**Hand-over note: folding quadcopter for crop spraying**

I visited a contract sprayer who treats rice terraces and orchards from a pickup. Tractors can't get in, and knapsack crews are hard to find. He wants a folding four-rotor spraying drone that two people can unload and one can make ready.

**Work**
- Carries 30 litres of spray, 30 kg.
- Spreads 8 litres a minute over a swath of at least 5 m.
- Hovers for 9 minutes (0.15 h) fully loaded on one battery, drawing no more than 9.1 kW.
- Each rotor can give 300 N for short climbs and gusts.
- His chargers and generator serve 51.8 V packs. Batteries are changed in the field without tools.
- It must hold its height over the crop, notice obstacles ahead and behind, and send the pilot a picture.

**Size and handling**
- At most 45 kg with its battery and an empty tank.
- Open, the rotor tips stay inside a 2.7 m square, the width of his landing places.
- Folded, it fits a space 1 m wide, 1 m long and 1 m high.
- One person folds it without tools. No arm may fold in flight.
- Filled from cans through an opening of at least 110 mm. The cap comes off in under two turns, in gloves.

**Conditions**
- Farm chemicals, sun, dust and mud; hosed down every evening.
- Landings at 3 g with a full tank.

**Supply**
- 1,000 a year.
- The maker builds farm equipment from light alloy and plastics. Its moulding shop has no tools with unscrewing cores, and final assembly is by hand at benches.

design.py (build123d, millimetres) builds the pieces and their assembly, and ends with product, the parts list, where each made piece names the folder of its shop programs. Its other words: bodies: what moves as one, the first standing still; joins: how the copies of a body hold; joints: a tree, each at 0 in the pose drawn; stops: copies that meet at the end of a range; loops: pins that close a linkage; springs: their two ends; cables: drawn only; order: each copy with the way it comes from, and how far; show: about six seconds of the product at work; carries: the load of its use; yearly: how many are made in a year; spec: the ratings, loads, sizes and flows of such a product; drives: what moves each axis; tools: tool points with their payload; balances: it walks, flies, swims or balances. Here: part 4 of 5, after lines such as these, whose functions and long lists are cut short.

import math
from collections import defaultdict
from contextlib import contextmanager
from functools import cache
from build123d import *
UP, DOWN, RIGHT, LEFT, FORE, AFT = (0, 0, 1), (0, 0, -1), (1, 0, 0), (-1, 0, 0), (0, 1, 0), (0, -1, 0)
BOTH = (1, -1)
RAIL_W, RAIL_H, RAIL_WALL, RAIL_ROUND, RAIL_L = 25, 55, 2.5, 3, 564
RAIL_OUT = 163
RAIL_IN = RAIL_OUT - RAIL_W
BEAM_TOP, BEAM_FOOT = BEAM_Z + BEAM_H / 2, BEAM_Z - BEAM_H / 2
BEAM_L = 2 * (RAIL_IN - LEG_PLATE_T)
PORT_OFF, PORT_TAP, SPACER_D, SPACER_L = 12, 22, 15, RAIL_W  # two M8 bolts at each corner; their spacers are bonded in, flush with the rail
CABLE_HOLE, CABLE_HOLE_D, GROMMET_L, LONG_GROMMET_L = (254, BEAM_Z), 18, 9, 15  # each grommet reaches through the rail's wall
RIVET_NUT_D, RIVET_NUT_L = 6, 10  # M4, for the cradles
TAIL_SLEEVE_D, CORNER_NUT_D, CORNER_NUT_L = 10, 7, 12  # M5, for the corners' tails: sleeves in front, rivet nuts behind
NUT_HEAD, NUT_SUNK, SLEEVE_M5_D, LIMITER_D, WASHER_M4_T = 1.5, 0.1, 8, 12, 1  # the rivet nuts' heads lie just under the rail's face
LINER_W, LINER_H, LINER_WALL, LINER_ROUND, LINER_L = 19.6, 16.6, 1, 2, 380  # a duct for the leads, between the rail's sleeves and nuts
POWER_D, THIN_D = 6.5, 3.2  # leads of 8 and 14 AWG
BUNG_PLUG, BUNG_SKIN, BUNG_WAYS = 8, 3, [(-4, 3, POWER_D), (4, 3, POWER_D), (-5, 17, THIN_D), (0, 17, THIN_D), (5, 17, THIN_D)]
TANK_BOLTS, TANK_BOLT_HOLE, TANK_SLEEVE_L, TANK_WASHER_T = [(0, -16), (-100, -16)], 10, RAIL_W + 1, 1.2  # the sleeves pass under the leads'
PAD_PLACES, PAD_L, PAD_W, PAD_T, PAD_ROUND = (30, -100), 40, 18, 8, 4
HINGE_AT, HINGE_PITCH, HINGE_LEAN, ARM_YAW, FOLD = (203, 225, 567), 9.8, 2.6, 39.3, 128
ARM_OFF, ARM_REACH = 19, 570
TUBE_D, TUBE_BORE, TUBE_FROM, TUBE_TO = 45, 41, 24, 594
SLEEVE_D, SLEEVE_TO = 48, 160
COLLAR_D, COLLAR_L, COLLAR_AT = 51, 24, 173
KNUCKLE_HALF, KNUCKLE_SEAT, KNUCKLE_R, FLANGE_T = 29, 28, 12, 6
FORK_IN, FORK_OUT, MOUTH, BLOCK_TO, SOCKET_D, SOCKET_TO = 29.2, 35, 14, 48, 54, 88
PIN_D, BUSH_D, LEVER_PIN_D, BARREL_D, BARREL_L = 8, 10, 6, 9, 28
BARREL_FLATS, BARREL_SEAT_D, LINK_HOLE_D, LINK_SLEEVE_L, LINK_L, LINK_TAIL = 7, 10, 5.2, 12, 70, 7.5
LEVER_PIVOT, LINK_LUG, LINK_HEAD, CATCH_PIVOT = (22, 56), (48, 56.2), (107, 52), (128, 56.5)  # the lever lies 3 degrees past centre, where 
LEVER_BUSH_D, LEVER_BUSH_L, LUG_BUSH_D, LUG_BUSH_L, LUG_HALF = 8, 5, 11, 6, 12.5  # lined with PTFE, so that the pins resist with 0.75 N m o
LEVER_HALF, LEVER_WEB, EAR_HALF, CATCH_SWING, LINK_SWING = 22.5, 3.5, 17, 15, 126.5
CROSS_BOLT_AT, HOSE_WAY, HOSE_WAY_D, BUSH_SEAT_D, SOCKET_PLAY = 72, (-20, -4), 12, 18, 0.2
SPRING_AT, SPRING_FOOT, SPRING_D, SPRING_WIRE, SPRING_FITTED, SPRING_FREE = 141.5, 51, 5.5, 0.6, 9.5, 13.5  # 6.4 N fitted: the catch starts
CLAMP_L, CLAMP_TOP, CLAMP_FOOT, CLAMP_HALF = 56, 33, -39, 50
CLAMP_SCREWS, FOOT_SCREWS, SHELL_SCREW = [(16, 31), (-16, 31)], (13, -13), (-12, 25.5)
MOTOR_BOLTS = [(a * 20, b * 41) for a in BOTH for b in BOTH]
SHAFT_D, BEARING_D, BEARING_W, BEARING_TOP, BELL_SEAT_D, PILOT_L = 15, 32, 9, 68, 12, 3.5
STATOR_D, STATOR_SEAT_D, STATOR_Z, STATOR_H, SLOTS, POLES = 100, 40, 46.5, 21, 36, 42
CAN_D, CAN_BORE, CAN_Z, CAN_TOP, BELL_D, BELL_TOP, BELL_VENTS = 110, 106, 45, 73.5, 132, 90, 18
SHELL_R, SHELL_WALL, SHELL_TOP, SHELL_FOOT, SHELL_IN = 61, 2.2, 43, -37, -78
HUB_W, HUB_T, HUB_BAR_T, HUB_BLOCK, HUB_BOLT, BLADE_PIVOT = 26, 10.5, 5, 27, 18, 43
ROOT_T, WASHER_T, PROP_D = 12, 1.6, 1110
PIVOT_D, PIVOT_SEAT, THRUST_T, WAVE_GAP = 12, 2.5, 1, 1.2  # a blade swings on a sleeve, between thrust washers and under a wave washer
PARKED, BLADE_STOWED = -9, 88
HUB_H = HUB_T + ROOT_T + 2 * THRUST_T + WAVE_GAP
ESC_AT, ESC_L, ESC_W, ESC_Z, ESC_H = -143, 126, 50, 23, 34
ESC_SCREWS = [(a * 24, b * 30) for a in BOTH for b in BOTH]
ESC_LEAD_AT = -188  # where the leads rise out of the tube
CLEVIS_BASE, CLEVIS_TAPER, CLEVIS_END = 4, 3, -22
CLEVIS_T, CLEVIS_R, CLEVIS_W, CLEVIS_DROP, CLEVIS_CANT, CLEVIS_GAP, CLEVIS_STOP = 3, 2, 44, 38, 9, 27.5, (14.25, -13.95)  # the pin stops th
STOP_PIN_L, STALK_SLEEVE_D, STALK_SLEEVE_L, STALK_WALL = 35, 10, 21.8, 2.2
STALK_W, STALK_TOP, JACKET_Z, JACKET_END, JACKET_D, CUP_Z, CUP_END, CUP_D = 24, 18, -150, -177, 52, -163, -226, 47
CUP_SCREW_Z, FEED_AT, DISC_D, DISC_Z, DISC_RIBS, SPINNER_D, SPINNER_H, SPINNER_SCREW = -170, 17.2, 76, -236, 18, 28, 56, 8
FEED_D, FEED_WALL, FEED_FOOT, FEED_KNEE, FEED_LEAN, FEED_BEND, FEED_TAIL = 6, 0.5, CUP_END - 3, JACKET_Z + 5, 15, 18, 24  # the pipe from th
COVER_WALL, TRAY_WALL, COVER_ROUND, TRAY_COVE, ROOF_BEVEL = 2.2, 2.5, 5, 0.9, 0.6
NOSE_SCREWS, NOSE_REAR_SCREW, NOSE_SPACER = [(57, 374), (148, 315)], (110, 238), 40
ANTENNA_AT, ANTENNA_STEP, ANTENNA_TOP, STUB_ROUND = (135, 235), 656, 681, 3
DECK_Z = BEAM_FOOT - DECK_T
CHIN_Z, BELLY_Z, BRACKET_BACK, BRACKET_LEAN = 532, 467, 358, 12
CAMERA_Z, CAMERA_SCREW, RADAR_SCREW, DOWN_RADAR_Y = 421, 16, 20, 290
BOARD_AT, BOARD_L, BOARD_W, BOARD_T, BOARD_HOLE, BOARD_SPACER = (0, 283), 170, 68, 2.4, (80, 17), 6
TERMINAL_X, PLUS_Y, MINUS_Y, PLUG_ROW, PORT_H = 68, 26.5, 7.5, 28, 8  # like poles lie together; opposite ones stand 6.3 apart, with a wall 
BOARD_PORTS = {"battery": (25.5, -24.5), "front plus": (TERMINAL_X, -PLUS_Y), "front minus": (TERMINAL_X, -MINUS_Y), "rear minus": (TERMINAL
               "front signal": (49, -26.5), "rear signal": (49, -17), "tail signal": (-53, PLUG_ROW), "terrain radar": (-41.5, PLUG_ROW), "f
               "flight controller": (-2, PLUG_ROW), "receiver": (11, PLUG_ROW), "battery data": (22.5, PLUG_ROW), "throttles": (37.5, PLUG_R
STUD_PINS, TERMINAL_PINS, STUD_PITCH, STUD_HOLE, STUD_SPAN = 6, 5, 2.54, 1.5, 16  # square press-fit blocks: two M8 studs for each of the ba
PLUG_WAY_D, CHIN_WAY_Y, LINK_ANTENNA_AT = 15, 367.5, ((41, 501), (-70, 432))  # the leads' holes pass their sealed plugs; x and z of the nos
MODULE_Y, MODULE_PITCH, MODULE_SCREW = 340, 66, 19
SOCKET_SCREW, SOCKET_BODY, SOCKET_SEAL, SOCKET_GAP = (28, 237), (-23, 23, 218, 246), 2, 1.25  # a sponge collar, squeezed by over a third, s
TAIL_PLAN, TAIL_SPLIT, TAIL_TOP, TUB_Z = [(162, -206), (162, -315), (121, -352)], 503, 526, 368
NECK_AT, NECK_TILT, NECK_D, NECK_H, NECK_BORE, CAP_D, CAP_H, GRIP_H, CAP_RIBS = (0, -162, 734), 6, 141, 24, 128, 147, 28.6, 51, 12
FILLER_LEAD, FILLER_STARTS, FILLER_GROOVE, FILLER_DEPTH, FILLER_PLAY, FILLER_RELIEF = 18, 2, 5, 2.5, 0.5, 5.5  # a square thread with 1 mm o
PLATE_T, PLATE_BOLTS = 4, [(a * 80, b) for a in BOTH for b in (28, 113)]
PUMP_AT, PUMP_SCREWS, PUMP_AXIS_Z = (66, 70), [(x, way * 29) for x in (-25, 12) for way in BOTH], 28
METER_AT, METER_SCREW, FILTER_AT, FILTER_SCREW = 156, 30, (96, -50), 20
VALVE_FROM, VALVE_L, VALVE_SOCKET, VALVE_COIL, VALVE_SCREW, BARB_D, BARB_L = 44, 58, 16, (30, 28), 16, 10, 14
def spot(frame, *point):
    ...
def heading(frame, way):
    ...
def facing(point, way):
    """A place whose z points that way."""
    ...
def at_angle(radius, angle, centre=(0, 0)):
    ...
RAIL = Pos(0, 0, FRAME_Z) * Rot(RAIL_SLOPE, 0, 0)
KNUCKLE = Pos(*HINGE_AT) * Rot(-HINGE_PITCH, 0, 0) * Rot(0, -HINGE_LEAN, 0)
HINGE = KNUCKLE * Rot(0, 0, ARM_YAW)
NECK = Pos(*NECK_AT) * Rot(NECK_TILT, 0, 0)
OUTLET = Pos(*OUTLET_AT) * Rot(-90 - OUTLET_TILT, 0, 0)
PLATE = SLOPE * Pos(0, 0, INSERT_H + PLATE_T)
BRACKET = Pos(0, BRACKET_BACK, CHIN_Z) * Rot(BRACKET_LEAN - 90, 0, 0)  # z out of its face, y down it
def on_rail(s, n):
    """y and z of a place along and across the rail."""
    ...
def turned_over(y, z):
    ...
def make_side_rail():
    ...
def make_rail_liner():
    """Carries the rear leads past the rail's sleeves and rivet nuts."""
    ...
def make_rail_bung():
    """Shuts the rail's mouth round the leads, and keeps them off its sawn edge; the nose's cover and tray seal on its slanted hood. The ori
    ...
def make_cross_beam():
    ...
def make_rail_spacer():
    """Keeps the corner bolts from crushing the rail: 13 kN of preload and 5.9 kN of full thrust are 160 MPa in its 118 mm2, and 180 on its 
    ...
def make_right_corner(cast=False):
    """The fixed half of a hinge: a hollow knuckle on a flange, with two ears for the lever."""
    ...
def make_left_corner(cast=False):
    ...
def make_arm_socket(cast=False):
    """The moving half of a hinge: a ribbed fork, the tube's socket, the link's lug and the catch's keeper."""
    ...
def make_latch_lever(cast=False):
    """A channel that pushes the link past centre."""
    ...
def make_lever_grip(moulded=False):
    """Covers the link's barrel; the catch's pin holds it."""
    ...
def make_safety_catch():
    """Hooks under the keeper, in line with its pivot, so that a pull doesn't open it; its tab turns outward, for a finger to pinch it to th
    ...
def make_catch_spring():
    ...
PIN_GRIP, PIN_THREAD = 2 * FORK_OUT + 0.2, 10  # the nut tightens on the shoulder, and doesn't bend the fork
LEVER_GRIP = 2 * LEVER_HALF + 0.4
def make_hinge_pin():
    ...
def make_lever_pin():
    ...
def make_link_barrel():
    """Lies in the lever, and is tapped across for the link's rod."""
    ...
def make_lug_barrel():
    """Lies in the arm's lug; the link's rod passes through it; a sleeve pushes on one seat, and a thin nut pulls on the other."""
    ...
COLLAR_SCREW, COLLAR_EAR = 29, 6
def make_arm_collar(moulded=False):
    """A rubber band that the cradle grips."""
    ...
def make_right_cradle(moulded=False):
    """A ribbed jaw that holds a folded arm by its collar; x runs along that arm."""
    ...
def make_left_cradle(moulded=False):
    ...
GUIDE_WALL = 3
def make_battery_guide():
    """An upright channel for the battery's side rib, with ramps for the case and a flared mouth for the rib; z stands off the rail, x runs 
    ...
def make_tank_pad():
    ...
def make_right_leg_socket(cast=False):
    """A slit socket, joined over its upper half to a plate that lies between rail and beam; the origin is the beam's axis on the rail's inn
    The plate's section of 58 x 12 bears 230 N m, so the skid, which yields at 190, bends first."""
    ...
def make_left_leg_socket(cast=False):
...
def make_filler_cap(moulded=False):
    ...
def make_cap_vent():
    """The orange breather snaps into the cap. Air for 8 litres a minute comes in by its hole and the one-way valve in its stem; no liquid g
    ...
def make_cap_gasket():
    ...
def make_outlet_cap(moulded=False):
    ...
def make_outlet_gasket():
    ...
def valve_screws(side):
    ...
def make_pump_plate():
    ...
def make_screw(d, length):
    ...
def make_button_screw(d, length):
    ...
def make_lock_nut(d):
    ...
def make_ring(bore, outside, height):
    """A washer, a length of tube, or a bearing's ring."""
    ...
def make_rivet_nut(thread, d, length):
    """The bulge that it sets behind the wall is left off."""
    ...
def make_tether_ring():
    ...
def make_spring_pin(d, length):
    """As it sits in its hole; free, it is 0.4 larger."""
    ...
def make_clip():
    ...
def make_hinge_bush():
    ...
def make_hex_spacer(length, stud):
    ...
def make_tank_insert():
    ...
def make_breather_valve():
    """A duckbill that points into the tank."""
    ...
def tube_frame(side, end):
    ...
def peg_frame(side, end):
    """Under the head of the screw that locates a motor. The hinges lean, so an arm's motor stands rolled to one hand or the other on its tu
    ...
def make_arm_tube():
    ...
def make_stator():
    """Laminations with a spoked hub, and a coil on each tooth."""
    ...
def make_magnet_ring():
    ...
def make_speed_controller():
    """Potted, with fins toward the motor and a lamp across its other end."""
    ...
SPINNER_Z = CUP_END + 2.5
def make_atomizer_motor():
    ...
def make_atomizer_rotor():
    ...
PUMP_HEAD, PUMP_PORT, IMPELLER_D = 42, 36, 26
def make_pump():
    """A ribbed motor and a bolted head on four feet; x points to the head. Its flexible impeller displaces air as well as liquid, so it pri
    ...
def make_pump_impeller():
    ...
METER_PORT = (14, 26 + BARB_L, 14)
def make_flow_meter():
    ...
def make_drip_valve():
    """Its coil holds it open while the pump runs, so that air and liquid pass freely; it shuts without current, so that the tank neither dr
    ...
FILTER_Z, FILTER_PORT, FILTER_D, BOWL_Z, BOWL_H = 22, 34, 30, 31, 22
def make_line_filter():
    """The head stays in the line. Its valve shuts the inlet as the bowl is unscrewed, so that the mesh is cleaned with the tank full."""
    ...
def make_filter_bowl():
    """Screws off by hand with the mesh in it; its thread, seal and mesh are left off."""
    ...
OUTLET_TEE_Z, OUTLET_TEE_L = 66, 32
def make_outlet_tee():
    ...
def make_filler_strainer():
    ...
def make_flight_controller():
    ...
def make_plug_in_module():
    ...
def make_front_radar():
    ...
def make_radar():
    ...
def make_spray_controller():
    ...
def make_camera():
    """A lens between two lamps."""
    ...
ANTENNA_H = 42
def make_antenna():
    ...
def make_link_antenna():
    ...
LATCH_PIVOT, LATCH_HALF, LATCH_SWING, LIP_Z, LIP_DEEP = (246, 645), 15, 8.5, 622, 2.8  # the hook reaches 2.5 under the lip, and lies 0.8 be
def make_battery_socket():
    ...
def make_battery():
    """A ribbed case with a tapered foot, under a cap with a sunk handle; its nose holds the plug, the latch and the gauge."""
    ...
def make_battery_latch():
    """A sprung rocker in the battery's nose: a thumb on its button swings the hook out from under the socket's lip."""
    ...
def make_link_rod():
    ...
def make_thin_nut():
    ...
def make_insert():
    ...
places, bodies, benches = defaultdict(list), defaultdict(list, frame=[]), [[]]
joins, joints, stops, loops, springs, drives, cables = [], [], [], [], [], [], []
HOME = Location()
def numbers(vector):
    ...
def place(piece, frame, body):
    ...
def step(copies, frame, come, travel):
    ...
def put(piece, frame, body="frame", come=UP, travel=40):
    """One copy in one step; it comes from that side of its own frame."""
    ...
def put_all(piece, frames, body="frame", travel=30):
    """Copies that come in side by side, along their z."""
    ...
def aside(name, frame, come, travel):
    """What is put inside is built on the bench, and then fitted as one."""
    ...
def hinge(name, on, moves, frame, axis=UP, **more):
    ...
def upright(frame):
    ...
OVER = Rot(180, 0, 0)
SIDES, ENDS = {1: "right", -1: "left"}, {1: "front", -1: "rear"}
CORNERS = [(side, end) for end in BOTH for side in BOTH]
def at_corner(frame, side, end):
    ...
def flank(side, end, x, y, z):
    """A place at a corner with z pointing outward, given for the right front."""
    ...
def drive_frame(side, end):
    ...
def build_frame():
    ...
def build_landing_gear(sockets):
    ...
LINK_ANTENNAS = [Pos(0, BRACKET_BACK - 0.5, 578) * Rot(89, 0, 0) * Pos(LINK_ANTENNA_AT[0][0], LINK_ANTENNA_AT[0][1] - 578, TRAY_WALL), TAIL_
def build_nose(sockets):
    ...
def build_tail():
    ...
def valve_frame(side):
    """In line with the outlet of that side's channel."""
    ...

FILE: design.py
def build_pumps():
    put("Pump plate", PLATE * Pos(0, 0, -PLATE_T))
    for side in BOTH:
        frame, name = PLATE * Pos(side * PUMP_AT[0], PUMP_AT[1]) * Rot(0, 0, 90 - 90 * side), f"{SIDES[side]} pump"
        unit = step([place("Pump", frame, "frame"), place("Pump impeller", frame * Pos(0, 0, PUMP_AXIS_Z), name)], frame, UP, 20)
        put_all("Screw M4x8", [frame * Pos(*at, 3) for at in PUMP_SCREWS], travel=50)
        hinge(name, "frame", name, frame * Pos(0, 0, PUMP_AXIS_Z), RIGHT)
        drives.append({"joint": name, "by": unit, "rated": 0.15, "peak": 0.3, "speed": 24000})  # 1.5 cm3 a turn, up to 2 bar; the line takes 0.7 bar at 4 litres a minute, and 1.5 bar at 6
        seat = PLATE * Pos(side * FILTER_AT[0], FILTER_AT[1])
        strainer, _ = step([place(piece, seat * Rot(0, 0, 90), "frame") for piece in ("Line filter", "Filter bowl")], seat, UP, 20)
        put_all("Screw M4x8", [PLATE * Pos(side * FILTER_AT[0] + way * FILTER_SCREW, FILTER_AT[1], 3) for way in BOTH], travel=40)
        for way in BOTH:
            for holder, barb in ((unit[0], frame * facing((PUMP_HEAD, way * (PUMP_PORT - 7), PUMP_AXIS_Z), (0, way, 0))), (strainer, seat * facing((0, way * (FILTER_PORT - BARB_L + 1), FILTER_Z), (0, way, 0)))):
                joins.append([put("Hose clip", barb, travel=15), holder, "clamp"])
    meter = put("Flow meter", PLATE * Pos(0, METER_AT) * Rot(0, 0, 90), travel=15)
    for side in BOTH:  # a short hose joins each channel to its valve
        for way in BOTH:
            joins.append([put("Hose clip", PLATE * facing((way * (METER_PORT[1] - BARB_L + 1), METER_AT + side * METER_PORT[0], METER_PORT[2]), (way, 0, 0)), travel=15), meter, "clamp"])
        with aside(f"{SIDES[side]} valve", PLATE, UP, 30):
            valve = put("Drip valve", valve_frame(side))
            joins.append([put("Hose clip", valve_frame(side) * Pos(0, 0, BARB_L - 1) * OVER, travel=15), valve, "clamp"])
        put_all("Screw M4x8", [PLATE * Pos(*at, 3) for at in valve_screws(side)])
    put_all("Screw M4x8", [PLATE * Pos(0, METER_AT + way * METER_SCREW, 3) for way in BOTH])


def build_tank():
    for k, side in enumerate(BOTH):
        joins.extend([pad, f"Side rail-{k + 1}", "glue"] for pad in put_all("Tank pad", [RAIL * Pos(side * (RAIL_OUT - RAIL_W / 2), s, RAIL_H / 2) for s in PAD_PLACES]))
    with aside("tank", HOME, UP, 420):
        tank = put("Tank", HOME)
        joins.extend([put(neck, at), tank, "weld"] for neck, at in (("Filler neck", NECK), ("Outlet neck", OUTLET)))
        joins.extend([put("Tank insert", at), tank, "weld"] for at in tank_inserts())
        joins.append([put("Filler strainer", NECK, travel=80), "Filler neck-1", "rests"])
    with aside("filler cap", NECK, UP, 30):
        cap = put("Filler cap", NECK, "filler cap")
        gasket = put("Cap gasket", NECK * Pos(0, 0, CAP_INNER - CAP_GASKET_T), "filler cap", DOWN)
        joins.append([vent := put("Cap vent", NECK, "filler cap"), cap, "snap"])
        joins.append([put("Breather valve", NECK * Pos(0, 0, GRIP_H), "filler cap", DOWN, 60), vent, "press"])
        benches[-1].append({"put": [ring := place("Tether ring", NECK * Pos(0, CAP_EYE + 5.8, CAP_LIFT) * Rot(0, 90, 0), "filler cap")], "in_place": "opened"})
        joins.append([ring, cap, "linked"])
    benches[-1][-1].update(lead=FILLER_LEAD, at=numbers(NECK.position))
    joints.append({"name": "filler cap", "type": "screw", "on": "frame", "moves": "filler cap", "at": numbers(NECK.position), "axis": numbers(heading(NECK, UP)), "pitch": FILLER_LEAD, "range": [0, 450], "comes_out": True, "holds_by": [gasket, "Filler neck-1"]})
    for side in BOTH:
        for piece, x in (("Tank sleeve", RAIL_OUT - TANK_SLEEVE_L), ("Large washer M5", RAIL_OUT), ("Button screw M5x35", RAIL_OUT + TANK_WASHER_T)):
            put_all(piece, [flank(side, 1, x, *on_rail(*at)) for at in TANK_BOLTS], travel=40)
    with aside("outlet cap", OUTLET, UP, 25):
        put("Outlet cap", OUTLET)
        put("Outlet gasket", OUTLET * Pos(0, 0, OUTLET_INNER - OUTLET_GASKET_T), come=DOWN)
        put("Outlet tee", OUTLET)
    with aside("pump plate", PLATE, AFT, 220):
        build_pumps()
    benches[-1][-1] = {"put": ["@pump plate"], "path": [numbers(heading(PLATE, way)) for way in ((0, 0, 6), (0, -220, 0))]}
    put_all("Button screw M5x12", [PLATE * Pos(*at) for at in PLATE_BOLTS], travel=15)
    battery, latch = step([place("Battery", HOME, "frame"), place("Battery latch", HOME, "battery latch")], HOME, UP, 260)
    joins.append([latch, "Battery socket-1", "snap"])  # the lip's ramp swings the hook out, and its spring drops it into the notch
    joins.extend([battery, f"Battery guide-{k}", "rests"] for k in (1, 2))
    hinge("battery latch", "frame", "battery latch", Pos(0, *LATCH_PIVOT), RIGHT, range=[0, LATCH_SWING], holds_by=[latch, battery])


def ready_to_fold(name):
    """The catch lifted, the blades along the arm and the stalk up."""
    stalk = {f"{name.split()[1]} stalk": 90} if "rear" in name else {}
    return {f"{name} catch": CATCH_SWING, f"{name} rotor": PARKED, **{f"{name} blade {k + 1}": way * BLADE_STOWED for k, way in enumerate(BOTH)}, **stalk}

def build_latch(name, frame, parked):
    """The lever, the link that it pushes past centre, and the catch that keeps it there.
    The link's rod is locked in the lever's barrel; with the lever's pin drawn, the two nuts that clamp the lug's barrel set the preload to 900 N. The hinge's pin is greased."""
    lever_body, link_body, catch_body = f"{name} lever", f"{name} link", f"{name} catch"
    lug, head = Vector(*LINK_LUG), Vector(*LINK_HEAD)
    link = Plane(lug, x_dir=head - lug, z_dir=UP).location
    on_link = lambda x, way: frame * link * facing((x, 0, 0), way)
    put("Lug barrel", frame * link, link_body)
    put("Link sleeve", on_link(BARREL_FLATS / 2, RIGHT), link_body, travel=20)
    put("Lock nut M5", on_link(BARREL_FLATS / 2 + LINK_SLEEVE_L, RIGHT), link_body, travel=5)
    with aside(lever_body, frame, FORE, 40):
        lever = put("Latch lever", frame, lever_body)
        put("Link barrel", frame * Pos(head - lug) * link, link_body)
        seat = frame * Pos(SPRING_AT, SPRING_FOOT) * Rot(-90, 0, 0)
        spring = put("Catch spring", seat, lever_body, DOWN, 20)
        catch = put("Safety catch", frame, catch_body, AFT, 20)
        put("Lever grip", frame, lever_body, FORE, 25)
        joins.append([put("Catch pin", frame * Pos(*CATCH_PIVOT, -16), lever_body), lever, "press"])
    benches[-1][-1] = {"put": ["@" + lever_body], "path": [numbers(heading(frame, way)) for way in ((3, 0, 0), (0, 40, 0))]}
    with aside(link_body, frame * link, LEFT, 80):
        put("Link rod", on_link(-LINK_TAIL, LEFT), link_body)
        put("Thin nut M5", on_link(-BARREL_FLATS / 2, LEFT), link_body, travel=10)
    hinge(lever_body, "frame", lever_body, frame * Pos(*LEVER_PIVOT))
    hinge(link_body, lever_body, link_body, frame * Pos(head), range=[0, LINK_SWING], after=ready_to_fold(name), holds_by=parked)  # the cradle holds it folded; open, it lies past centre under the catch
    hinge(catch_body, lever_body, catch_body, frame * Pos(*CATCH_PIVOT), range=[0, CATCH_SWING])
    loops.append({"between": [link_body, f"{name} arm"], "at": numbers(spot(frame, *lug)), "axis": numbers(heading(frame, UP))})
    springs.append({"copy": spring, "from": [catch_body, numbers(seat.position)], "to": [lever_body, numbers(spot(seat, 0, 0, SPRING_FITTED))]})
    stops.append({"joint": catch_body, "at": 0, "between": [catch, lever]})
    return lever


def build_drive(name, frame, peg, sense):
    """The motor on its clamp, and the folding propeller; sense is 1 where it turns anticlockwise."""
    arm, rotor, prop = f"{name} arm", f"{name} rotor", frame * Pos(0, 0, BELL_TOP) * Rot(0, 0, 90)
    with aside(f"{name} motor", frame, RIGHT, 70):
        carrier = put("Stator carrier", frame, arm)
        inner = []
        for z in (BEARING_TOP - BEARING_W, CLAMP_TOP):
            rings = step([place("Bearing outer ring", frame * Pos(0, 0, z), arm), place("Bearing inner ring", frame * Pos(0, 0, z), rotor)], frame, DOWN, 45)
            joins.append([rings[0], carrier, "press"])
            inner.append(rings[1])
            if z > CLAMP_TOP:
                put("Bearing spacer", frame * Pos(0, 0, CLAMP_TOP + BEARING_W), arm, DOWN)
                put("Inner spacer", frame * Pos(0, 0, CLAMP_TOP + BEARING_W), rotor, DOWN)
        shaft = put("Motor shaft", frame, rotor, DOWN, 70)  # pressed against a tube on the upper inner ring
        joins.extend([ring, shaft, "press"] for ring in inner)
        joins.append([stator := put("Stator", frame, arm, travel=50), carrier, "glue"])
        with aside(f"{name} bell", frame, UP, 50):  # pressed on while the shaft's head stands on the anvil
            bell = put("Rotor bell", frame * Rot(0, 0, 90), rotor)
            joins.append([magnets := put("Magnet ring", frame, rotor, DOWN), bell, "glue"])
        joins.append([bell, shaft, "press"])
        clamp = put("Motor clamp", frame, arm, DOWN)
        put_all("Screw M5x14", [frame * Pos(*at, CLAMP_TOP - CLAMP_DECK) * OVER for at in MOTOR_BOLTS], arm)
        put("Propeller hub", prop, rotor)
        put("Screw M6x20", prop * Pos(0, 0, HUB_H - HUB_RECESS), rotor)  # carries thrust only: the torque goes from bell to hub through two more screws
    put("Screw M5x12", peg, arm)
    put_all("Screw M4x14", [frame * Pos(*at, -CLAMP_EAR) * OVER for at in CLAMP_SCREWS], arm)
    for way, half in zip(BOTH, "AB"):
        put(f"Motor shell {half}", frame, arm, (0, way, 0), 70)
        put("Button screw M4x8", frame * facing((SHELL_SCREW[0], way * (CLAMP_HALF + SHELL_WALL), SHELL_SCREW[1]), (0, way, 0)), arm)
    controller = frame * Pos(ESC_AT, 0)
    halves = [put("Speed controller", controller, arm, travel=20), put("Controller saddle", controller, arm, DOWN, 45)]
    put_all("Tapping screw 3.5x16", [controller * Pos(*at, ESC_Z - 2) for at in ESC_SCREWS], arm, 20)
    pivots = [prop * Rot(0, 0, 180 * k) * Pos(BLADE_PIVOT, 0, HUB_T) for k in range(2)]
    for k, pivot in enumerate(pivots):
        blade_body = f"{name} blade {k + 1}"
        put("Blade sleeve", pivot * Pos(0, 0, -PIVOT_SEAT), rotor)
        put("Blade washer", pivot, rotor)
        blade = put("Anticlockwise blade" if sense > 0 else "Clockwise blade", pivot * Pos(0, 0, THRUST_T + ROOT_T / 2), blade_body)
        washer = put("Blade washer", pivot * Pos(0, 0, THRUST_T + ROOT_T), rotor)
        put("Wave washer", pivot * Pos(0, 0, 2 * THRUST_T + ROOT_T), rotor)
        hinge(blade_body, rotor, blade_body, pivot, range=[-90, 90], holds_by=[washer, blade])
    put("Hub bar", prop * Pos(0, 0, HUB_H), rotor)
    put_all("Button screw M6x40", [prop * Pos(way * HUB_BOLT, 0, HUB_H + HUB_BAR_T) for way in BOTH], rotor, 50)
    put_all("Button screw M8x30", [prop * Pos(way * BLADE_PIVOT, 0, HUB_H + HUB_BAR_T) for way in BOTH], rotor, 40)
    hinge(rotor, arm, rotor, frame * Pos(0, 0, STATOR_Z), (0, 0, sense))
    drives.append({"joint": rotor, "by": [stator, magnets], "rated": 7.5, "peak": 15, "speed": 22200})  # 95 rpm/V gives 0.1 N m/A; rated holds to 2800 rpm (2.55 kW in), hover takes 7 N m at 2600, and the top speed is for 30 s
    return clamp, halves


def clevis_frame(side):
    return drive_frame(side, -1) * Pos(0, 0, CLAMP_FOOT) * Rot(0, 0, 90 - 90 * side)


def stalk_frame(side):
    return clevis_frame(side) * CLEVIS_PIVOT * Rot(0, 0, 90 - 90 * side)


def build_atomizer(side):
    arm, stalk_body_name, disc_body, frame = f"rear {SIDES[side]} arm", f"{SIDES[side]} stalk", f"{SIDES[side]} atomizer", stalk_frame(side)
    clevis = put("Stalk clevis", clevis_frame(side), arm, DOWN)
    put_all("Button screw M4x10", [clevis_frame(side) * Pos(x, 0, -CLEVIS_BASE) * OVER for x in FOOT_SCREWS], arm, 12)
    with aside(stalk_body_name, frame, DOWN, 40):
        cup = put("Atomizer cup", frame, stalk_body_name)
        unit = step([place("Atomizer motor", frame, stalk_body_name), place("Atomizer rotor", frame, disc_body)], frame, UP, 80)
        put_all("Button screw M3x8", [frame * Pos(0, way * SPINNER_SCREW, CUP_END) * OVER for way in BOTH], stalk_body_name)
        joins.append([put("Spray disc", frame, disc_body, DOWN), unit[1], "press"])
        put("Lock nut M4", frame * Pos(0, 0, DISC_Z - 2) * OVER, disc_body)
        stalk = put("Atomizer stalk", frame, stalk_body_name)
        joins.append([pipe := put("Feed pipe", frame, stalk_body_name, travel=95), cup, "glue"])
        joins.append([put("Feed clip", frame * FEED_END * Pos(0, 0, -8), stalk_body_name, travel=10), pipe, "clamp"])
        put("Stalk sleeve", frame * facing((0, STALK_WALL - STALK_W / 2 - 0.1, 0), FORE), arm)
        for way in BOTH:
            put("Tapping screw 2.2x9.5", frame * facing((0, way * (JACKET_D / 2 - 0.05), CUP_SCREW_Z), (0, way, 0)), stalk_body_name)
    washers = step([place("Stalk washer", frame * facing((0, way * CLEVIS_GAP / 2, 0), (0, -way, 0)), arm) for way in BOTH], frame, RIGHT, 35)
    for way, piece in ((side, "Button screw M6x45"), (-side, "Lock nut M6")):
        cheek = frame * facing((0, way * (CLEVIS_GAP / 2 + CLEVIS_T), 0), (0, way, 0))
        put("Large washer M6", cheek, arm)
        put(piece, cheek * Pos(0, 0, WASHER_T), arm, travel=55)
    joins.append([stop := put("Stop pin", frame * facing((CLEVIS_STOP[0], -STOP_PIN_L / 2, CLEVIS_STOP[1]), FORE), arm), clevis, "press"])
    stops.extend({"joint": stalk_body_name, "at": angle, "between": [stalk, stop]} for angle in (0, 90))
    hinge(stalk_body_name, arm, stalk_body_name, frame, FORE, range=[0, 90], holds_by=[washers[0], stalk])
    hinge(disc_body, stalk_body_name, disc_body, frame * Pos(0, 0, CUP_END))
    drives.append({"joint": disc_body, "by": unit, "rated": 0.1, "peak": 0.18, "speed": 72000})  # flinging 4 litres a minute off the ribs takes 0.096 N m at 10000 rpm; the peak is 226 W of the 269 W that go in, at 12000 rpm


def build_arm(side, end):
    name, frame = f"{ENDS[end]} {SIDES[side]}", at_corner(HINGE, side, end)
    arm, axis = f"{name} arm", frame * Pos(0, ARM_OFF)
    with aside(arm, frame, RIGHT, 60):
        socket = put("Arm socket", frame, arm)
        joins.extend([put("Lug bush", frame * Pos(*LINK_LUG) * turn * Pos(0, 0, LUG_HALF - LUG_BUSH_L), arm, travel=10), socket, "press"] for turn in (HOME, OVER))
        tube = put("Arm tube", tube_frame(side, end), arm, RIGHT, 110)
        put("Button screw M5x55", frame * facing((CROSS_BOLT_AT, ARM_OFF - SOCKET_D / 2, 0), AFT), arm, travel=60)
        sleeve = put("Arm sleeve", axis * facing((SOCKET_TO, 0, 0), RIGHT), arm, travel=520)
        band = axis * Pos(COLLAR_AT, 0)
        collar = put("Arm collar", band, arm, RIGHT, 440)
        put("Button screw M3x16", band * Pos(0, COLLAR_SCREW, COLLAR_EAR), arm)
        put("Lock nut M3", band * Pos(0, COLLAR_SCREW, -COLLAR_EAR) * OVER, arm)
        lever = build_latch(name, frame, [collar, f"{SIDES[side].title()} cradle-{1 if end > 0 else 2}"])
    pin, lever_pin = upright(frame), upright(frame * Pos(*LEVER_PIVOT))
    put("Hinge pin", pin * Pos(0, 0, FORK_OUT), arm, travel=90)
    put("Washer M6", pin * Pos(0, 0, FORK_OUT - PIN_GRIP) * OVER, arm, travel=12)
    put("Lock nut M6", pin * Pos(0, 0, FORK_OUT - PIN_GRIP - WASHER_T) * OVER, arm, travel=12)
    put("Lever pin", lever_pin * Pos(0, 0, LEVER_GRIP / 2), f"{name} lever", travel=55)
    put("Clip", frame * Pos(*LEVER_PIVOT) * Rot(0, 0, -90) * (HOME if heading(frame, UP).Z > 0 else Rot(180, 0, 0)) * Pos(0, 0, -LEVER_GRIP / 2 - 0.72), f"{name} lever", LEFT, 12)
    hinge(f"{name} fold", "frame", arm, frame, DOWN, range=[-0.1, FOLD], after=ready_to_fold(name), holds_by=[lever, socket])  # the lever holds the socket through the link
    stops.append({"joint": f"{name} fold", "at": 0, "between": [socket, f"{SIDES[side].title()} corner-{1 if end > 0 else 2}"]})
    clamp, halves = build_drive(name, drive_frame(side, end), peg_frame(side, end), side * end)
    joins.extend([[tube, socket, "glue"], [sleeve, tube, "glue"], *([copy, tube, "clamp"] for copy in (collar, clamp, *halves))])


leg_sockets = build_frame()
build_landing_gear(leg_sockets)
build_nose(leg_sockets)
build_tail()
build_tank()
for corner_side, corner_end in CORNERS:
    build_arm(corner_side, corner_end)
for corner_side in BOTH:
    build_atomizer(corner_side)

# ---------------------------------------------------------------- cables and hoses but for the hoses under the tank
# The keyed plugs and lugs at the leads' ends, and the ties that relieve them, are not drawn
RED, BLACK, GREY, CLEAR = "#b01c1c rubber", "black rubber", "#55565a rubber", "#9aa3ad plastic"
# Through each hinge and past the cross bolt the leads lie in a braided sleeve, which is not drawn
ARM_WIRES = [(POWER_D, RED, -3.4, 0, 245), (POWER_D, BLACK, 3.4, 0, 290), (3, GREY, 0, 4.7, 200)]  # diameter, finish, place in the bundle, angle in the tube
SLACK_FROM, SLACK_R, SLACK_PITCH, SLACK_QUARTERS = 100, 14, 96, 10  # 80 mm of slack, of which a fold takes 40
SWEEP_R, SWEEPS = 20, {"plus": (150.6, -234, 12), "minus": (143.9, -236.5, -7)}  # the rear arms' thick leads: x and y where each turns out of the rail, and the tilt of its turn


def via(frame, point, way=None, body="frame"):
    return body, spot(frame, *point), heading(frame, way) if way else None


def lead(d, finish, *points):
    """A cable through the points; where one has no direction, it follows its neighbours."""
    runs = [(b[1] - a[1]).normalized() for a, b in zip(points, points[1:])]
    ways = [way or before + after for (_, _, way), before, after in zip(points, runs[:1] + runs, runs + runs[-1:])]
    cables.append({"d": d, "finish": finish, "through": [[body, numbers(point), numbers(way.normalized())] for (body, point, _), way in zip(points, ways)]})


def on_side(side, x, y, z, way=None):
    return via(HOME, (side * x, y, z), way and (side * way[0], *way[1:]))


def in_rail(side, x, s, n, way=AFT):
    return via(RAIL, (side * x, s, n), way and (side * way[0], *way[1:]))


def on_board(name, side=1, way=UP, off=0):
    """Where a lead leaves its terminal or plug."""
    x, y = BOARD_PORTS[name]
    return via(Pos(*BOARD_AT, BEAM_FOOT + BOARD_SPACER + BOARD_T), (side * (x + off), y, PORT_H), way)


def to_rear(side, way):
    """Through that way of the bung, and down the liner. At each corner the thick leads pass between the spacers; the thin ones pass over the front pair, and under the rear pair."""
    off, n, d = BUNG_WAYS[way]
    x, mouth, liner, spacers = RAIL_OUT - RAIL_W / 2, RAIL_L / 2, LINER_L / 2, 233
    if d > THIN_D:
        lane = x + 0.85 * off
        run = [(x + off, mouth + (4 if off > 0 else 7), n, AFT), (x + off, mouth - 2, n, AFT), (lane, 257, 1.5, (0, -1, -0.2)), (lane, spacers, -4.4, AFT), (lane, liner, -3.6, AFT), (lane, -liner, -3.6, AFT)]
    else:
        run = [(x + off, mouth + 5, n, AFT), (x + off, mouth - 2, n, AFT), (x + off, spacers, 19.5, AFT), (x + off, liner, 3, AFT), (x + off, -liner, 3, AFT), (x + off, -spacers - 2, -20, AFT), (x + off, -256, -6, (0, -0.25, 1))]
    return [in_rail(side, *point) for point in run]


def out_of_rail(side, port):
    """From between the rear spacers, in one quarter turn through the grommet, where plus lies over minus."""
    x, y, tilt = SWEEPS[port]
    sweep = Pos(x, y, turned_over(*CABLE_HOLE)[1]) * Rot(0, -tilt, 0) * Pos(SWEEP_R, 0)
    return [on_side(side, *spot(sweep, *at_angle(SWEEP_R, turn), 0), tuple(heading(sweep, (*at_angle(1, turn + 90), 0)))) for turn in range(180, 271, 15)]


def through_hinge(side, end, y, z, angle):
    """From the knuckle, past the pin and the cross bolt, and along the tube in a loose coil, which draws in as the arm folds."""
    tube, arm = tube_frame(side, end), f"{ENDS[end]} {SIDES[side]} arm"
    turns = [angle + 90 * k for k in range(SLACK_QUARTERS + 1)]
    coil = [via(tube, (SLACK_FROM + SLACK_PITCH * (turn - angle) / 360, *at_angle(SLACK_R, turn)), (SLACK_PITCH / math.tau, *at_angle(SLACK_R, turn + 90)), arm) for turn in turns[:-1]]
    return [via(tube, (x, y, z), RIGHT, arm) for x in (40, CROSS_BOLT_AT)] + coil + [via(tube, (SLACK_FROM + SLACK_PITCH * SLACK_QUARTERS / 4, *at_angle(SLACK_R - 2, turns[-1])), RIGHT, arm)]


def wire_arm(side, end):
    arm, drive = f"{ENDS[end]} {SIDES[side]} arm", drive_frame(side, end)
    hole_y, hole_z = CABLE_HOLE if end > 0 else turned_over(*CABLE_HOLE)
    through_grommet = lambda x, y, z: [on_side(side, at, y, z, RIGHT) for at in (x, RAIL_OUT + FLANGE_T)]
    down_rail = {"plus": [on_side(side, 134, 308, 583, (1, -0.35, 0.4)), *to_rear(side, 1), *out_of_rail(side, "plus")], "minus": [on_side(side, 130, 299, 581, (1, -0.1, 0.5)), *to_rear(side, 0), *out_of_rail(side, "minus")],
                 "signal": [on_side(side, 66, 272, 579, (1, 0.4, 0.1)), on_side(side, 134, 289, 598, RIGHT), *to_rear(side, 2), *through_grommet(RAIL_OUT - 2, hole_y + 3.5, hole_z - 4)]}
    for (d, finish, a, b, angle), port, rise in zip(ARM_WIRES, ("plus", "minus", "signal"), (2, -5, 8)):
        start, (y, z) = on_board(f"{ENDS[end]} {port}", side, (side, 0, 0) if d > 3 else UP), (hole_y + end * a, hole_z + end * b)
        clear = [on_side(side, BOARD_L / 2 + 2, start[1].Y, start[1].Z + 1, RIGHT)] if d > 3 else [on_side(side, 66, start[1].Y, 576, RIGHT)] * (end > 0)
        inside = through_grommet(BEAM_L / 2 - 2, y, z) if end > 0 else down_rail[port]
        lead(d, finish, start, *clear, *inside, *through_hinge(side, end, a, b - 11, angle), via(drive, (ESC_LEAD_AT, rise, TUBE_D / 2), (1, 0, 1.5), arm))
    for y in (-7, 0, 7):
        lead(POWER_D, BLACK, *(via(drive, (x, y, z), way, arm) for x, z, way in ((ESC_AT + ESC_L / 2, 29.5, RIGHT), (-61, 29.5, RIGHT), (-42.5, STATOR_Z - 3, (0.3, 0, 1)))))


def wire_nose():
    for side, finish in ((-1, RED), (1, BLACK)):
        for x, off in ((5.5, -STUD_SPAN / 2), (16, STUD_SPAN / 2)):
            lead(9.5, finish, via(HOME, (side * x, SOCKET_BODY[3], 601), (0, 1, -1)), on_board("battery", side, DOWN, off))
    lead(3, GREY, via(HOME, (0, SOCKET_BODY[3], 604), FORE), via(HOME, (8, 285, 592)), on_board("battery data", way=DOWN))
    for name, x, height in (("positioning", -MODULE_PITCH, 18), ("voltage", -20, 22), ("flight controller", -8, 22), ("throttles", 12, 22), ("receiver", MODULE_PITCH, 18)):
        lead(3, GREY, on_board(name), via(HOME, ((BOARD_PORTS[name][0] + x) / 2, (BOARD_AT[1] + BOARD_PORTS[name][1] + MODULE_Y) / 2, 578)), via(HOME, (x, MODULE_Y, BEAM_FOOT + height), DOWN))
    for side, span in ((-1, [(-106, 278, 610)]), (1, [(96, 282, 610), (-10, 308, 604)])):
        x = 14 * side - MODULE_PITCH
        lead(3, BLACK, on_side(side, *ANTENNA_AT, ANTENNA_TOP - COVER_WALL - ANTENNA_H, DOWN), on_side(side, 128, 250, 616), *(via(HOME, at) for at in span), via(HOME, (x, MODULE_Y + 8, BEAM_FOOT + 18), DOWN))
    lead(2, BLACK, via(HOME, (MODULE_PITCH + 29, MODULE_Y - 10, BEAM_FOOT + 8), RIGHT), via(HOME, (103, 316, 548), AFT), via(HOME, (94, 296, DECK_Z), DOWN), via(HOME, (66, 318, 503)), via(LINK_ANTENNAS[0], (0, 0, 1), DOWN))
    chin = lambda x: [via(HOME, (x, CHIN_WAY_Y, 556), DOWN), via(HOME, (x, CHIN_WAY_Y, CHIN_Z - 8), DOWN)]
    to_camera = lambda x: [via(HOME, (x - 24, 364, 470)), via(HOME, (x - 12, 353, 448)), via(HOME, (x - 2, 347, 434), DOWN), via(HOME, (x, BRACKET_BACK + 3.5, CAMERA_Z), FORE)]
    lead(3, GREY, on_board("forward radar"), via(HOME, (-16, 325, 581), FORE), *chin(-3.5), via(BRACKET, (0, BRACKET_RADAR - 14, 6), FORE), via(BRACKET, (0, BRACKET_RADAR, BRACKET_FACE + 1.5), UP))
    lead(3, GREY, on_board("camera"), via(HOME, (20, 325, 584), FORE), *chin(0), *to_camera(30))
    lead(3, BLACK, via(HOME, (MODULE_PITCH - 18, MODULE_Y + 8, BEAM_FOOT + 18), UP), via(HOME, (26, 354, 576)), *chin(3.5), *to_camera(34))  # video
    lead(3, GREY, on_board("terrain radar"), via(HOME, (-66, 300, 578), LEFT), via(HOME, (-94, 283, 545), DOWN), via(HOME, (-50, DOWN_RADAR_Y, 495), RIGHT), via(HOME, (0, DOWN_RADAR_Y, BELLY_Z), DOWN))


def wire_tail():
    top, (hole_y, hole_z) = TUB_Z + TRAY_WALL + 30, turned_over(*CABLE_HOLE)
    receiver = [via(HOME, (MODULE_PITCH + 14, MODULE_Y - 8, BEAM_FOOT + 18), UP), via(HOME, (40, 318, 596), LEFT)]
    out_of_tail_plug = lambda off: [via(Pos(*BOARD_AT) * Pos(*BOARD_PORTS["tail"]), (0, off, z), way) for z, way in ((BEAM_FOOT + BOARD_SPACER + BOARD_T + PORT_H, UP), (576, (0.4, 0, 1)))]
    for side, way, d, finish, start, ends in ((1, 3, THIN_D, RED, out_of_tail_plug(-2.5), [on_side(1, 40, CONTROLLER_AT[1], top, DOWN)]), (1, 4, THIN_D, BLACK, out_of_tail_plug(2.5), [on_side(1, 32, CONTROLLER_AT[1], top, DOWN)]),
                                              (-1, 3, 3, GREY, [on_board("tail signal")], [on_side(-1, 40, CONTROLLER_AT[1], top, DOWN)]), (-1, 4, 3, BLACK, receiver, [via(LINK_ANTENNAS[1], (0, 0, 1), DOWN)])):
        y, z = hole_y + (0.2 if way == 3 else -3.4), hole_z - 2.8
        lead(d, finish, *start, on_side(side, 84, 282 + 5 * way, 590, (1, 0, 0.3)), on_side(side, 135, 281 + 4 * way, 598, RIGHT), *to_rear(side, way), on_side(side, RAIL_IN + 3, y, z, LEFT), on_side(side, TUB_HALF - 5, y, z, LEFT), *ends)
    lead(3, GREY, via(HOME, (0, CONTROLLER_AT[1], top), UP), via(TAIL_RADAR, (0, 0, 0), UP))
    outlet = lambda x, z: [via(HOME, (x, TUB_FRONT + 2, TUB_WAY_Z + z), AFT), via(HOME, (x, CONTROLLER_AT[1] + 28, TUB_WAY_Z + z), AFT)]
    lead(3, GREY, via(PLATE, (0, METER_AT - 10, 28), (0, 0.5, 1)), *outlet(0, 3.5))
    for side in BOTH:
        lead(4, BLACK, via(PLATE, (side * (PUMP_AT[0] - 42), PUMP_AT[1], PUMP_AXIS_Z), (-side, 0, 0)), via(PLATE, (side * 6, PUMP_AT[1] + 22, 34), FORE), via(PLATE, (side * 6, METER_AT, 44)), *outlet(side * 2.2, -2.5))
        lead(3, GREY, via(valve_frame(-side), (VALVE_COIL[1] - 4, 0, VALVE_COIL[0] - 11), DOWN), via(PLATE, (side * 16, METER_AT - 4, 38), (-side, 0, 0.6)), *outlet(side * 4.5, 2))
        arm, stalk, drive, hanging = f"rear {SIDES[side]} arm", f"{SIDES[side]} stalk", drive_frame(side, -1), stalk_frame(side)
        lead(4, BLACK, on_side(side, 52, CONTROLLER_AT[1] + 12, top, UP), on_side(side, 108, hole_y - 3, hole_z + 2), on_side(side, BEAM_L / 2 + 1, hole_y - 2, hole_z + 3, RIGHT), *(on_side(side, x, hole_y - 4.8, hole_z + 2.4, RIGHT) for x in (RAIL_OUT - 4, RAIL_OUT + FLANGE_T)),
             *through_hinge(side, -1, 9.5, -7, 335), via(drive, (22, -6, -7), RIGHT, arm), via(drive, (40, -6, SHELL_FOOT), DOWN, arm), via(hanging, (22, -4, STALK_TOP + 10), LEFT, arm),
             *(via(hanging, (x, 0, z), DOWN, stalk) for x, z in ((7.3, STALK_TOP + 1), (7.3, -10), (0, SPINNER_Z + SPINNER_H))))


def lay_hoses(side):
    """Sump, filter, pump, meter, valve; in the meter the liquid crosses to the other side, where its atomizer is.
    Hose 12 x 9 lies in the tee's collets and is clipped onto the 10 mm barbs; hose 8 x 6 lies in the valve's collet and is clipped onto the feed pipe."""
    x, channel_y, far = side * (PUMP_AT[0] + PUMP_HEAD), METER_AT + side * METER_PORT[0], -side
    lead(12, CLEAR, via(OUTLET, (side * OUTLET_TEE_L, 0, OUTLET_TEE_Z), (side, 0, 0)), on_side(side, FILTER_AT[0], 12, 168, (0, -1, -0.25)), via(PLATE, (side * FILTER_AT[0], FILTER_AT[1] - FILTER_PORT, FILTER_Z), FORE))
    lead(12, CLEAR, via(PLATE, (side * FILTER_AT[0], FILTER_AT[1] + FILTER_PORT, FILTER_Z), FORE), via(PLATE, (x, PUMP_AT[1] - PUMP_PORT, PUMP_AXIS_Z), FORE))
    over_valve = [via(PLATE, (x - 6, METER_AT - METER_PORT[0], 30))] * (side > 0)
    lead(12, CLEAR, via(PLATE, (x, PUMP_AT[1] + PUMP_PORT, PUMP_AXIS_Z), FORE), *over_valve, via(PLATE, (x - side * 36, channel_y, 19), (far, 0, -0.2)), via(PLATE, (side * METER_PORT[1], channel_y, METER_PORT[2]), (far, 0, 0)))
    lead(12, CLEAR, *(via(PLATE, (far * end, channel_y, METER_PORT[2]), (far, 0, 0)) for end in (METER_PORT[1], VALVE_FROM)))
    knuckle, arm, stalk, drive = at_corner(KNUCKLE, far, -1), f"rear {SIDES[far]} arm", f"{SIDES[far]} stalk", drive_frame(far, -1)
    lead(8, CLEAR, via(PLATE, (far * (VALVE_FROM + VALVE_L), channel_y, METER_PORT[2]), (far, 0, 0)), via(PLATE, (far * 130, channel_y, 10), (far, 0, 0)), on_side(far, 178, -140 - 8 * side, 425, (far * 0.2, 0, 1)),
         via(knuckle, (HOSE_WAY[0], -22, far * HOSE_WAY[1]), FORE), via(knuckle, (HOSE_WAY[0], -7, far * HOSE_WAY[1]), FORE), *through_hinge(far, -1, 0, 10, 90), via(drive, (10, 2, 2), RIGHT, arm), via(drive, (46, 2, SHELL_FOOT + 2), DOWN, arm),
         via(stalk_frame(far) * FEED_END, (0, 0, 40), DOWN, stalk), via(stalk_frame(far) * FEED_END, (0, 0, 0), DOWN, stalk))


wire_nose()
wire_tail()
for corner_side, corner_end in CORNERS:
    wire_arm(corner_side, corner_end)
for corner_side in BOTH:
    lay_hoses(corner_side)


PITCHES = {3: 0.5, 4: 0.7, 5: 0.8, 6: 1, 8: 1.25}


def male(d, start, end, pitch=None):
    return {"male": True, "d": d, "pitch": pitch or PITCHES[d], "from": numbers(start), "to": numbers(end)}


def female(d, start, end, pitch=None):
    return {**male(d, start, end, pitch), "male": False}


def taps(off, z=0, depth=7, crosswise=False):
    """A unit's two M3 holes."""
    return [female(3, (*at, z), (*at, z + depth)) for at in ([(0, off), (0, -off)] if crosswise else [(off, 0), (-off, 0)])]


def spacer_threads(length):
    return [male(3, (0, 0, 0), (0, 0, -4)), female(3, (0, 0, length), (0, 0, length - min(length - 1, 8)))]


ARMS = [f"{ENDS[end]} {SIDES[side]}" for side, end in CORNERS]


THRUST, TURNS = 300, 4

SPRAYING = {**{f"{arm} rotor": 360 * TURNS + PARKED for arm in ARMS}, **{f"{side} {unit}": 720 * TURNS for side in SIDES.values() for unit in ("pump", "atomizer")}}
STOWED = {joint: value + (360 * TURNS if "rotor" in joint else 0) for arm in ARMS for joint, value in ready_to_fold(arm).items()}


if __name__ == "__main__":
    assembly = Compound(children=[
        *[at * make_side_rail() for at in places["Side rail"]],  # Side rail
        *[at * make_cross_beam() for at in places["Cross beam"]],  # Cross beam
        *[at * make_rail_spacer() for at in places["Rail spacer"]],  # Rail spacer
        *[at * make_rail_liner() for at in places["Rail liner"]],  # Rail liner
        *[at * make_rail_bung() for at in places["Rail bung"]],  # Rail bung
        *[at * make_right_corner() for at in places["Right corner"]],  # Right corner
        *[at * make_left_corner() for at in places["Left corner"]],  # Left corner
        *[at * make_arm_socket() for at in places["Arm socket"]],  # Arm socket
        *[at * make_latch_lever() for at in places["Latch lever"]],  # Latch lever
        *[at * make_lever_grip() for at in places["Lever grip"]],  # Lever grip
        *[at * make_safety_catch() for at in places["Safety catch"]],  # Safety catch
        *[at * make_catch_spring() for at in places["Catch spring"]],  # Catch spring
        *[at * make_hinge_pin() for at in places["Hinge pin"]],  # Hinge pin
        *[at * make_lever_pin() for at in places["Lever pin"]],  # Lever pin
        *[at * make_link_barrel() for at in places["Link barrel"]],  # Link barrel
        *[at * make_lug_barrel() for at in places["Lug barrel"]],  # Lug barrel
        *[at * make_arm_collar() for at in places["Arm collar"]],  # Arm collar
        *[at * make_right_cradle() for at in places["Right cradle"]],  # Right cradle
        *[at * make_left_cradle() for at in places["Left cradle"]],  # Left cradle
        *[at * make_battery_guide() for at in places["Battery guide"]],  # Battery guide
        *[at * make_tank_pad() for at in places["Tank pad"]],  # Tank pad
        *[at * make_right_leg_socket() for at in places["Right leg socket"]],  # Right leg socket
        *[at * make_left_leg_socket() for at in places["Left leg socket"]],  # Left leg socket
        *[at * make_right_skid() for at in places["Right skid"]],  # Right skid
        *[at * make_left_skid() for at in places["Left skid"]],  # Left skid
        *[at * make_upper_tee() for at in places["Upper tee"]],  # Upper tee
        *[at * make_lower_tee() for at in places["Lower tee"]],  # Lower tee
        *[at * make_brace() for at in places["Brace"]],  # Brace
        *[at * make_foot() for at in places["Foot"]],  # Foot
        *[at * make_motor_clamp() for at in places["Motor clamp"]],  # Motor clamp
        *[at * make_motor_shell_a() for at in places["Motor shell A"]],  # Motor shell A
        *[at * make_motor_shell_b() for at in places["Motor shell B"]],  # Motor shell B
        *[at * make_stator_carrier() for at in places["Stator carrier"]],  # Stator carrier
        *[at * make_rotor_bell() for at in places["Rotor bell"]],  # Rotor bell
        *[at * make_motor_shaft() for at in places["Motor shaft"]],  # Motor shaft
        *[at * make_bearing_spacer() for at in places["Bearing spacer"]],  # Bearing spacer
        *[at * make_inner_spacer() for at in places["Inner spacer"]],  # Inner spacer
        *[at * make_propeller_hub() for at in places["Propeller hub"]],  # Propeller hub
        *[at * make_hub_bar() for at in places["Hub bar"]],  # Hub bar
        *[at * make_blade_sleeve() for at in places["Blade sleeve"]],  # Blade sleeve
        *[at * make_controller_saddle() for at in places["Controller saddle"]],  # Controller saddle
        *[at * make_stalk_clevis() for at in places["Stalk clevis"]],  # Stalk clevis
        *[at * make_atomizer_stalk() for at in places["Atomizer stalk"]],  # Atomizer stalk
        *[at * make_atomizer_cup() for at in places["Atomizer cup"]],  # Atomizer cup
        *[at * make_feed_pipe() for at in places["Feed pipe"]],  # Feed pipe
        *[at * make_spray_disc() for at in places["Spray disc"]],  # Spray disc
        *[at * make_nose_cover() for at in places["Nose cover"]],  # Nose cover
        *[at * make_nose_tray() for at in places["Nose tray"]],  # Nose tray
        *[at * make_electronics_deck() for at in places["Electronics deck"]],  # Electronics deck
        *[at * make_distribution_board() for at in places["Distribution board"]],  # Distribution board
        *[at * make_terminal_guard() for at in places["Terminal guard"]],  # Terminal guard
        *[at * make_camera_bracket() for at in places["Camera bracket"]],  # Camera bracket
        *[at * make_tail_cover() for at in places["Tail cover"]],  # Tail cover
        *[at * make_tail_tub() for at in places["Tail tub"]],  # Tail tub
        *[at * make_tank() for at in places["Tank"]],  # Tank
        *[at * make_filler_neck() for at in places["Filler neck"]],  # Filler neck
        *[at * make_outlet_neck() for at in places["Outlet neck"]],  # Outlet neck
        *[at * make_outlet_gasket() for at in places["Outlet gasket"]],  # Outlet gasket
        *[at * make_filler_cap() for at in places["Filler cap"]],  # Filler cap
        *[at * make_cap_vent() for at in places["Cap vent"]],  # Cap vent
        *[at * make_cap_gasket() for at in places["Cap gasket"]],  # Cap gasket
        *[at * make_outlet_cap() for at in places["Outlet cap"]],  # Outlet cap
        *[at * make_pump_plate() for at in places["Pump plate"]],  # Pump plate
        *[at * make_anticlockwise_blade() for at in places["Anticlockwise blade"]],  # Anticlockwise blade
        *[at * make_clockwise_blade() for at in places["Clockwise blade"]],  # Clockwise blade
        *[at * make_arm_tube() for at in places["Arm tube"]],  # Arm tube
        *[at * make_ring(TUBE_D + 0.1, SLEEVE_D, SLEEVE_TO - SOCKET_TO) for at in places["Arm sleeve"]],  # Arm sleeve
        *[at * make_stator() for at in places["Stator"]],  # Stator
        *[at * make_magnet_ring() for at in places["Magnet ring"]],  # Magnet ring
        *[at * make_ring(21, BEARING_D, BEARING_W) for at in places["Bearing outer ring"]],  # Bearing outer ring
        *[at * make_ring(SHAFT_D, 20.4, BEARING_W) for at in places["Bearing inner ring"]],  # Bearing inner ring
        *[at * make_speed_controller() for at in places["Speed controller"]],  # Speed controller
        *[at * make_atomizer_motor() for at in places["Atomizer motor"]],  # Atomizer motor
        *[at * make_atomizer_rotor() for at in places["Atomizer rotor"]],  # Atomizer rotor
        *[at * make_pump() for at in places["Pump"]],  # Pump
        *[at * make_pump_impeller() for at in places["Pump impeller"]],  # Pump impeller
        *[at * make_flow_meter() for at in places["Flow meter"]],  # Flow meter
        *[at * make_drip_valve() for at in places["Drip valve"]],  # Drip valve
        *[at * make_ring(BARB_D, BARB_D + 3.6, 6) for at in places["Hose clip"]],  # Hose clip
        *[at * make_ring(FEED_D, FEED_D + 3.4, 6) for at in places["Feed clip"]],  # Feed clip
        *[at * make_line_filter() for at in places["Line filter"]],  # Line filter
        *[at * make_filter_bowl() for at in places["Filter bowl"]],  # Filter bowl
        *[at * make_outlet_tee() for at in places["Outlet tee"]],  # Outlet tee
        *[at * make_filler_strainer() for at in places["Filler strainer"]],  # Filler strainer
        *[at * make_tank_insert() for at in places["Tank insert"]],  # Tank insert
        *[at * make_breather_valve() for at in places["Breather valve"]],  # Breather valve
        *[at * make_tether_ring() for at in places["Tether ring"]],  # Tether ring
        *[at * make_battery() for at in places["Battery"]],  # Battery
        *[at * make_battery_latch() for at in places["Battery latch"]],  # Battery latch
        *[at * make_battery_socket() for at in places["Battery socket"]],  # Battery socket
        *[at * make_flight_controller() for at in places["Flight controller"]],  # Flight controller
        *[at * make_plug_in_module() for at in places["Receiver"]],  # Receiver
        *[at * make_plug_in_module() for at in places["Positioning unit"]],  # Positioning unit
        *[at * make_nose_gasket() for at in places["Nose gasket"]],  # Nose gasket
        *[at * make_socket_gasket() for at in places["Socket gasket"]],  # Socket gasket
        *[at * make_tail_gasket() for at in places["Tail gasket"]],  # Tail gasket
        *[at * make_sponge("Beam gasket") for at in places["Beam gasket"]],  # Beam gasket
        *[at * make_sponge("Rail gasket") for at in places["Rail gasket"]],  # Rail gasket
        *[at * make_sponge("Notch seal") for at in places["Notch seal"]],  # Notch seal
        *[at * make_sponge("Deck gasket") for at in places["Deck gasket"]],  # Deck gasket
        *[at * make_sponge("Corner seal") for at in places["Corner seal"]],  # Corner seal
        *[at * make_antenna() for at in places["Antenna"]],  # Antenna
        *[at * make_link_antenna() for at in places["Link antenna"]],  # Link antenna
        *[at * make_front_radar() for at in places["Forward radar"]],  # Forward radar
        *[at * make_radar() for at in places["Rear radar"]],  # Rear radar
        *[at * make_front_radar() for at in places["Terrain radar"]],  # Terrain radar
        *[at * make_camera() for at in places["Camera"]],  # Camera
        *[at * make_spray_controller() for at in places["Spray controller"]],  # Spray controller
        *[at * make_ring(5.3, TAIL_SLEEVE_D - 0.1, SPACER_L) for at in places["Spacer sleeve"]],  # Spacer sleeve
        *[at * make_ring(5.3, LIMITER_D, GUIDE_WALL) for at in places["Compression limiter"]],  # Compression limiter
        *[at * make_ring(5.3, SLEEVE_M5_D, TANK_SLEEVE_L) for at in places["Tank sleeve"]],  # Tank sleeve
        *[at * make_ring(5.3, SLEEVE_M5_D, LINK_SLEEVE_L) for at in places["Link sleeve"]],  # Link sleeve
        *[at * make_ring(6.3, STALK_SLEEVE_D, STALK_SLEEVE_L) for at in places["Stalk sleeve"]],  # Stalk sleeve
        *[at * make_rivet_nut(4, RIVET_NUT_D, RIVET_NUT_L) for at in places["Rivet nut"]],  # Rivet nut
        *[at * make_rivet_nut(5, CORNER_NUT_D, CORNER_NUT_L) for at in places["Rivet nut M5"]],  # Rivet nut M5
        *[at * make_ring(8.2, HOSE_WAY_D + 0.4, 6) for at in places["Hose grommet"]],  # Hose grommet
        *[at * make_ring(15, CABLE_HOLE_D + 0.4, GROMMET_L) for at in places["Grommet"]],  # Grommet
        *[at * make_ring(15, CABLE_HOLE_D + 0.4, LONG_GROMMET_L) for at in places["Long grommet"]],  # Long grommet
        *[at * make_hinge_bush() for at in places["Hinge bush"]],  # Hinge bush
        *[at * make_ring(LEVER_PIN_D + 0.02, LEVER_BUSH_D + 0.04, LEVER_BUSH_L) for at in places["Lever bush"]],  # Lever bush
        *[at * make_ring(BARREL_D + 0.02, LUG_BUSH_D + 0.04, LUG_BUSH_L) for at in places["Lug bush"]],  # Lug bush
        *[at * make_hex_spacer(NOSE_SPACER, 4) for at in places["Cover spacer"]],  # Cover spacer
        *[at * make_hex_spacer(BOARD_SPACER, 4) for at in places["Board spacer"]],  # Board spacer
        *[at * make_link_rod() for at in places["Link rod"]],  # Link rod
        *[at * make_thin_nut() for at in places["Thin nut M5"]],  # Thin nut M5
        *[at * make_spring_pin(3, 32) for at in places["Catch pin"]],  # Catch pin
        *[at * make_spring_pin(4, STOP_PIN_L) for at in places["Stop pin"]],  # Stop pin
        *[at * make_clip() for at in places["Clip"]],  # Clip
        *[at * make_insert() for at in places["Insert M4"]],  # Insert M4
        *[at * make_ring(PIVOT_D + 0.2, 24, THRUST_T) for at in places["Blade washer"]],  # Blade washer
        *[at * make_ring(12.5, 22, WAVE_GAP) for at in places["Wave washer"]],  # Wave washer
        *[at * make_ring(6.4, 12, WASHER_T) for at in places["Stalk washer"]],  # Stalk washer
        *[at * make_ring(6.4, 12, WASHER_T) for at in places["Washer M6"]],  # Washer M6
        *[at * make_ring(4.3, 12, WASHER_M4_T) for at in places["Large washer M4"]],  # Large washer M4
        *[at * make_ring(5.3, 15, TANK_WASHER_T) for at in places["Large washer M5"]],  # Large washer M5
        *[at * make_ring(6.4, 18, WASHER_T) for at in places["Large washer M6"]],  # Large washer M6
        *[at * make_button_screw(3, 6) for at in places["Button screw M3x6"]],  # Button screw M3x6
        *[at * make_button_screw(3, 8) for at in places["Button screw M3x8"]],  # Button screw M3x8
        *[at * make_button_screw(3, 10) for at in places["Button screw M3x10"]],  # Button screw M3x10
        *[at * make_button_screw(3, 16) for at in places["Button screw M3x16"]],  # Button screw M3x16
        *[at * make_button_screw(4, 8) for at in places["Button screw M4x8"]],  # Button screw M4x8
        *[at * make_button_screw(4, 10) for at in places["Button screw M4x10"]],  # Button screw M4x10
        *[at * make_button_screw(4, 14) for at in places["Button screw M4x14"]],  # Button screw M4x14
        *[at * make_button_screw(4, 16) for at in places["Button screw M4x16"]],  # Button screw M4x16
        *[at * make_button_screw(5, 12) for at in places["Button screw M5x12"]],  # Button screw M5x12
        *[at * make_button_screw(5, 20) for at in places["Button screw M5x20"]],  # Button screw M5x20
        *[at * make_button_screw(5, 35) for at in places["Button screw M5x35"]],  # Button screw M5x35
        *[at * make_button_screw(5, 45) for at in places["Button screw M5x45"]],  # Button screw M5x45
        *[at * make_button_screw(5, 55) for at in places["Button screw M5x55"]],  # Button screw M5x55
        *[at * make_button_screw(6, 40) for at in places["Button screw M6x40"]],  # Button screw M6x40
        *[at * make_button_screw(6, 45) for at in places["Button screw M6x45"]],  # Button screw M6x45
        *[at * make_button_screw(8, 30) for at in places["Button screw M8x30"]],  # Button screw M8x30
        *[at * make_lock_nut(3) for at in places["Lock nut M3"]],  # Lock nut M3
        *[at * make_lock_nut(4) for at in places["Lock nut M4"]],  # Lock nut M4
        *[at * make_lock_nut(5) for at in places["Lock nut M5"]],  # Lock nut M5
        *[at * make_lock_nut(6) for at in places["Lock nut M6"]],  # Lock nut M6
        *[at * make_screw(3, 8) for at in places["Screw M3x8"]],  # Screw M3x8
        *[at * make_screw(4, 8) for at in places["Screw M4x8"]],  # Screw M4x8
        *[at * make_screw(4, 14) for at in places["Screw M4x14"]],  # Screw M4x14
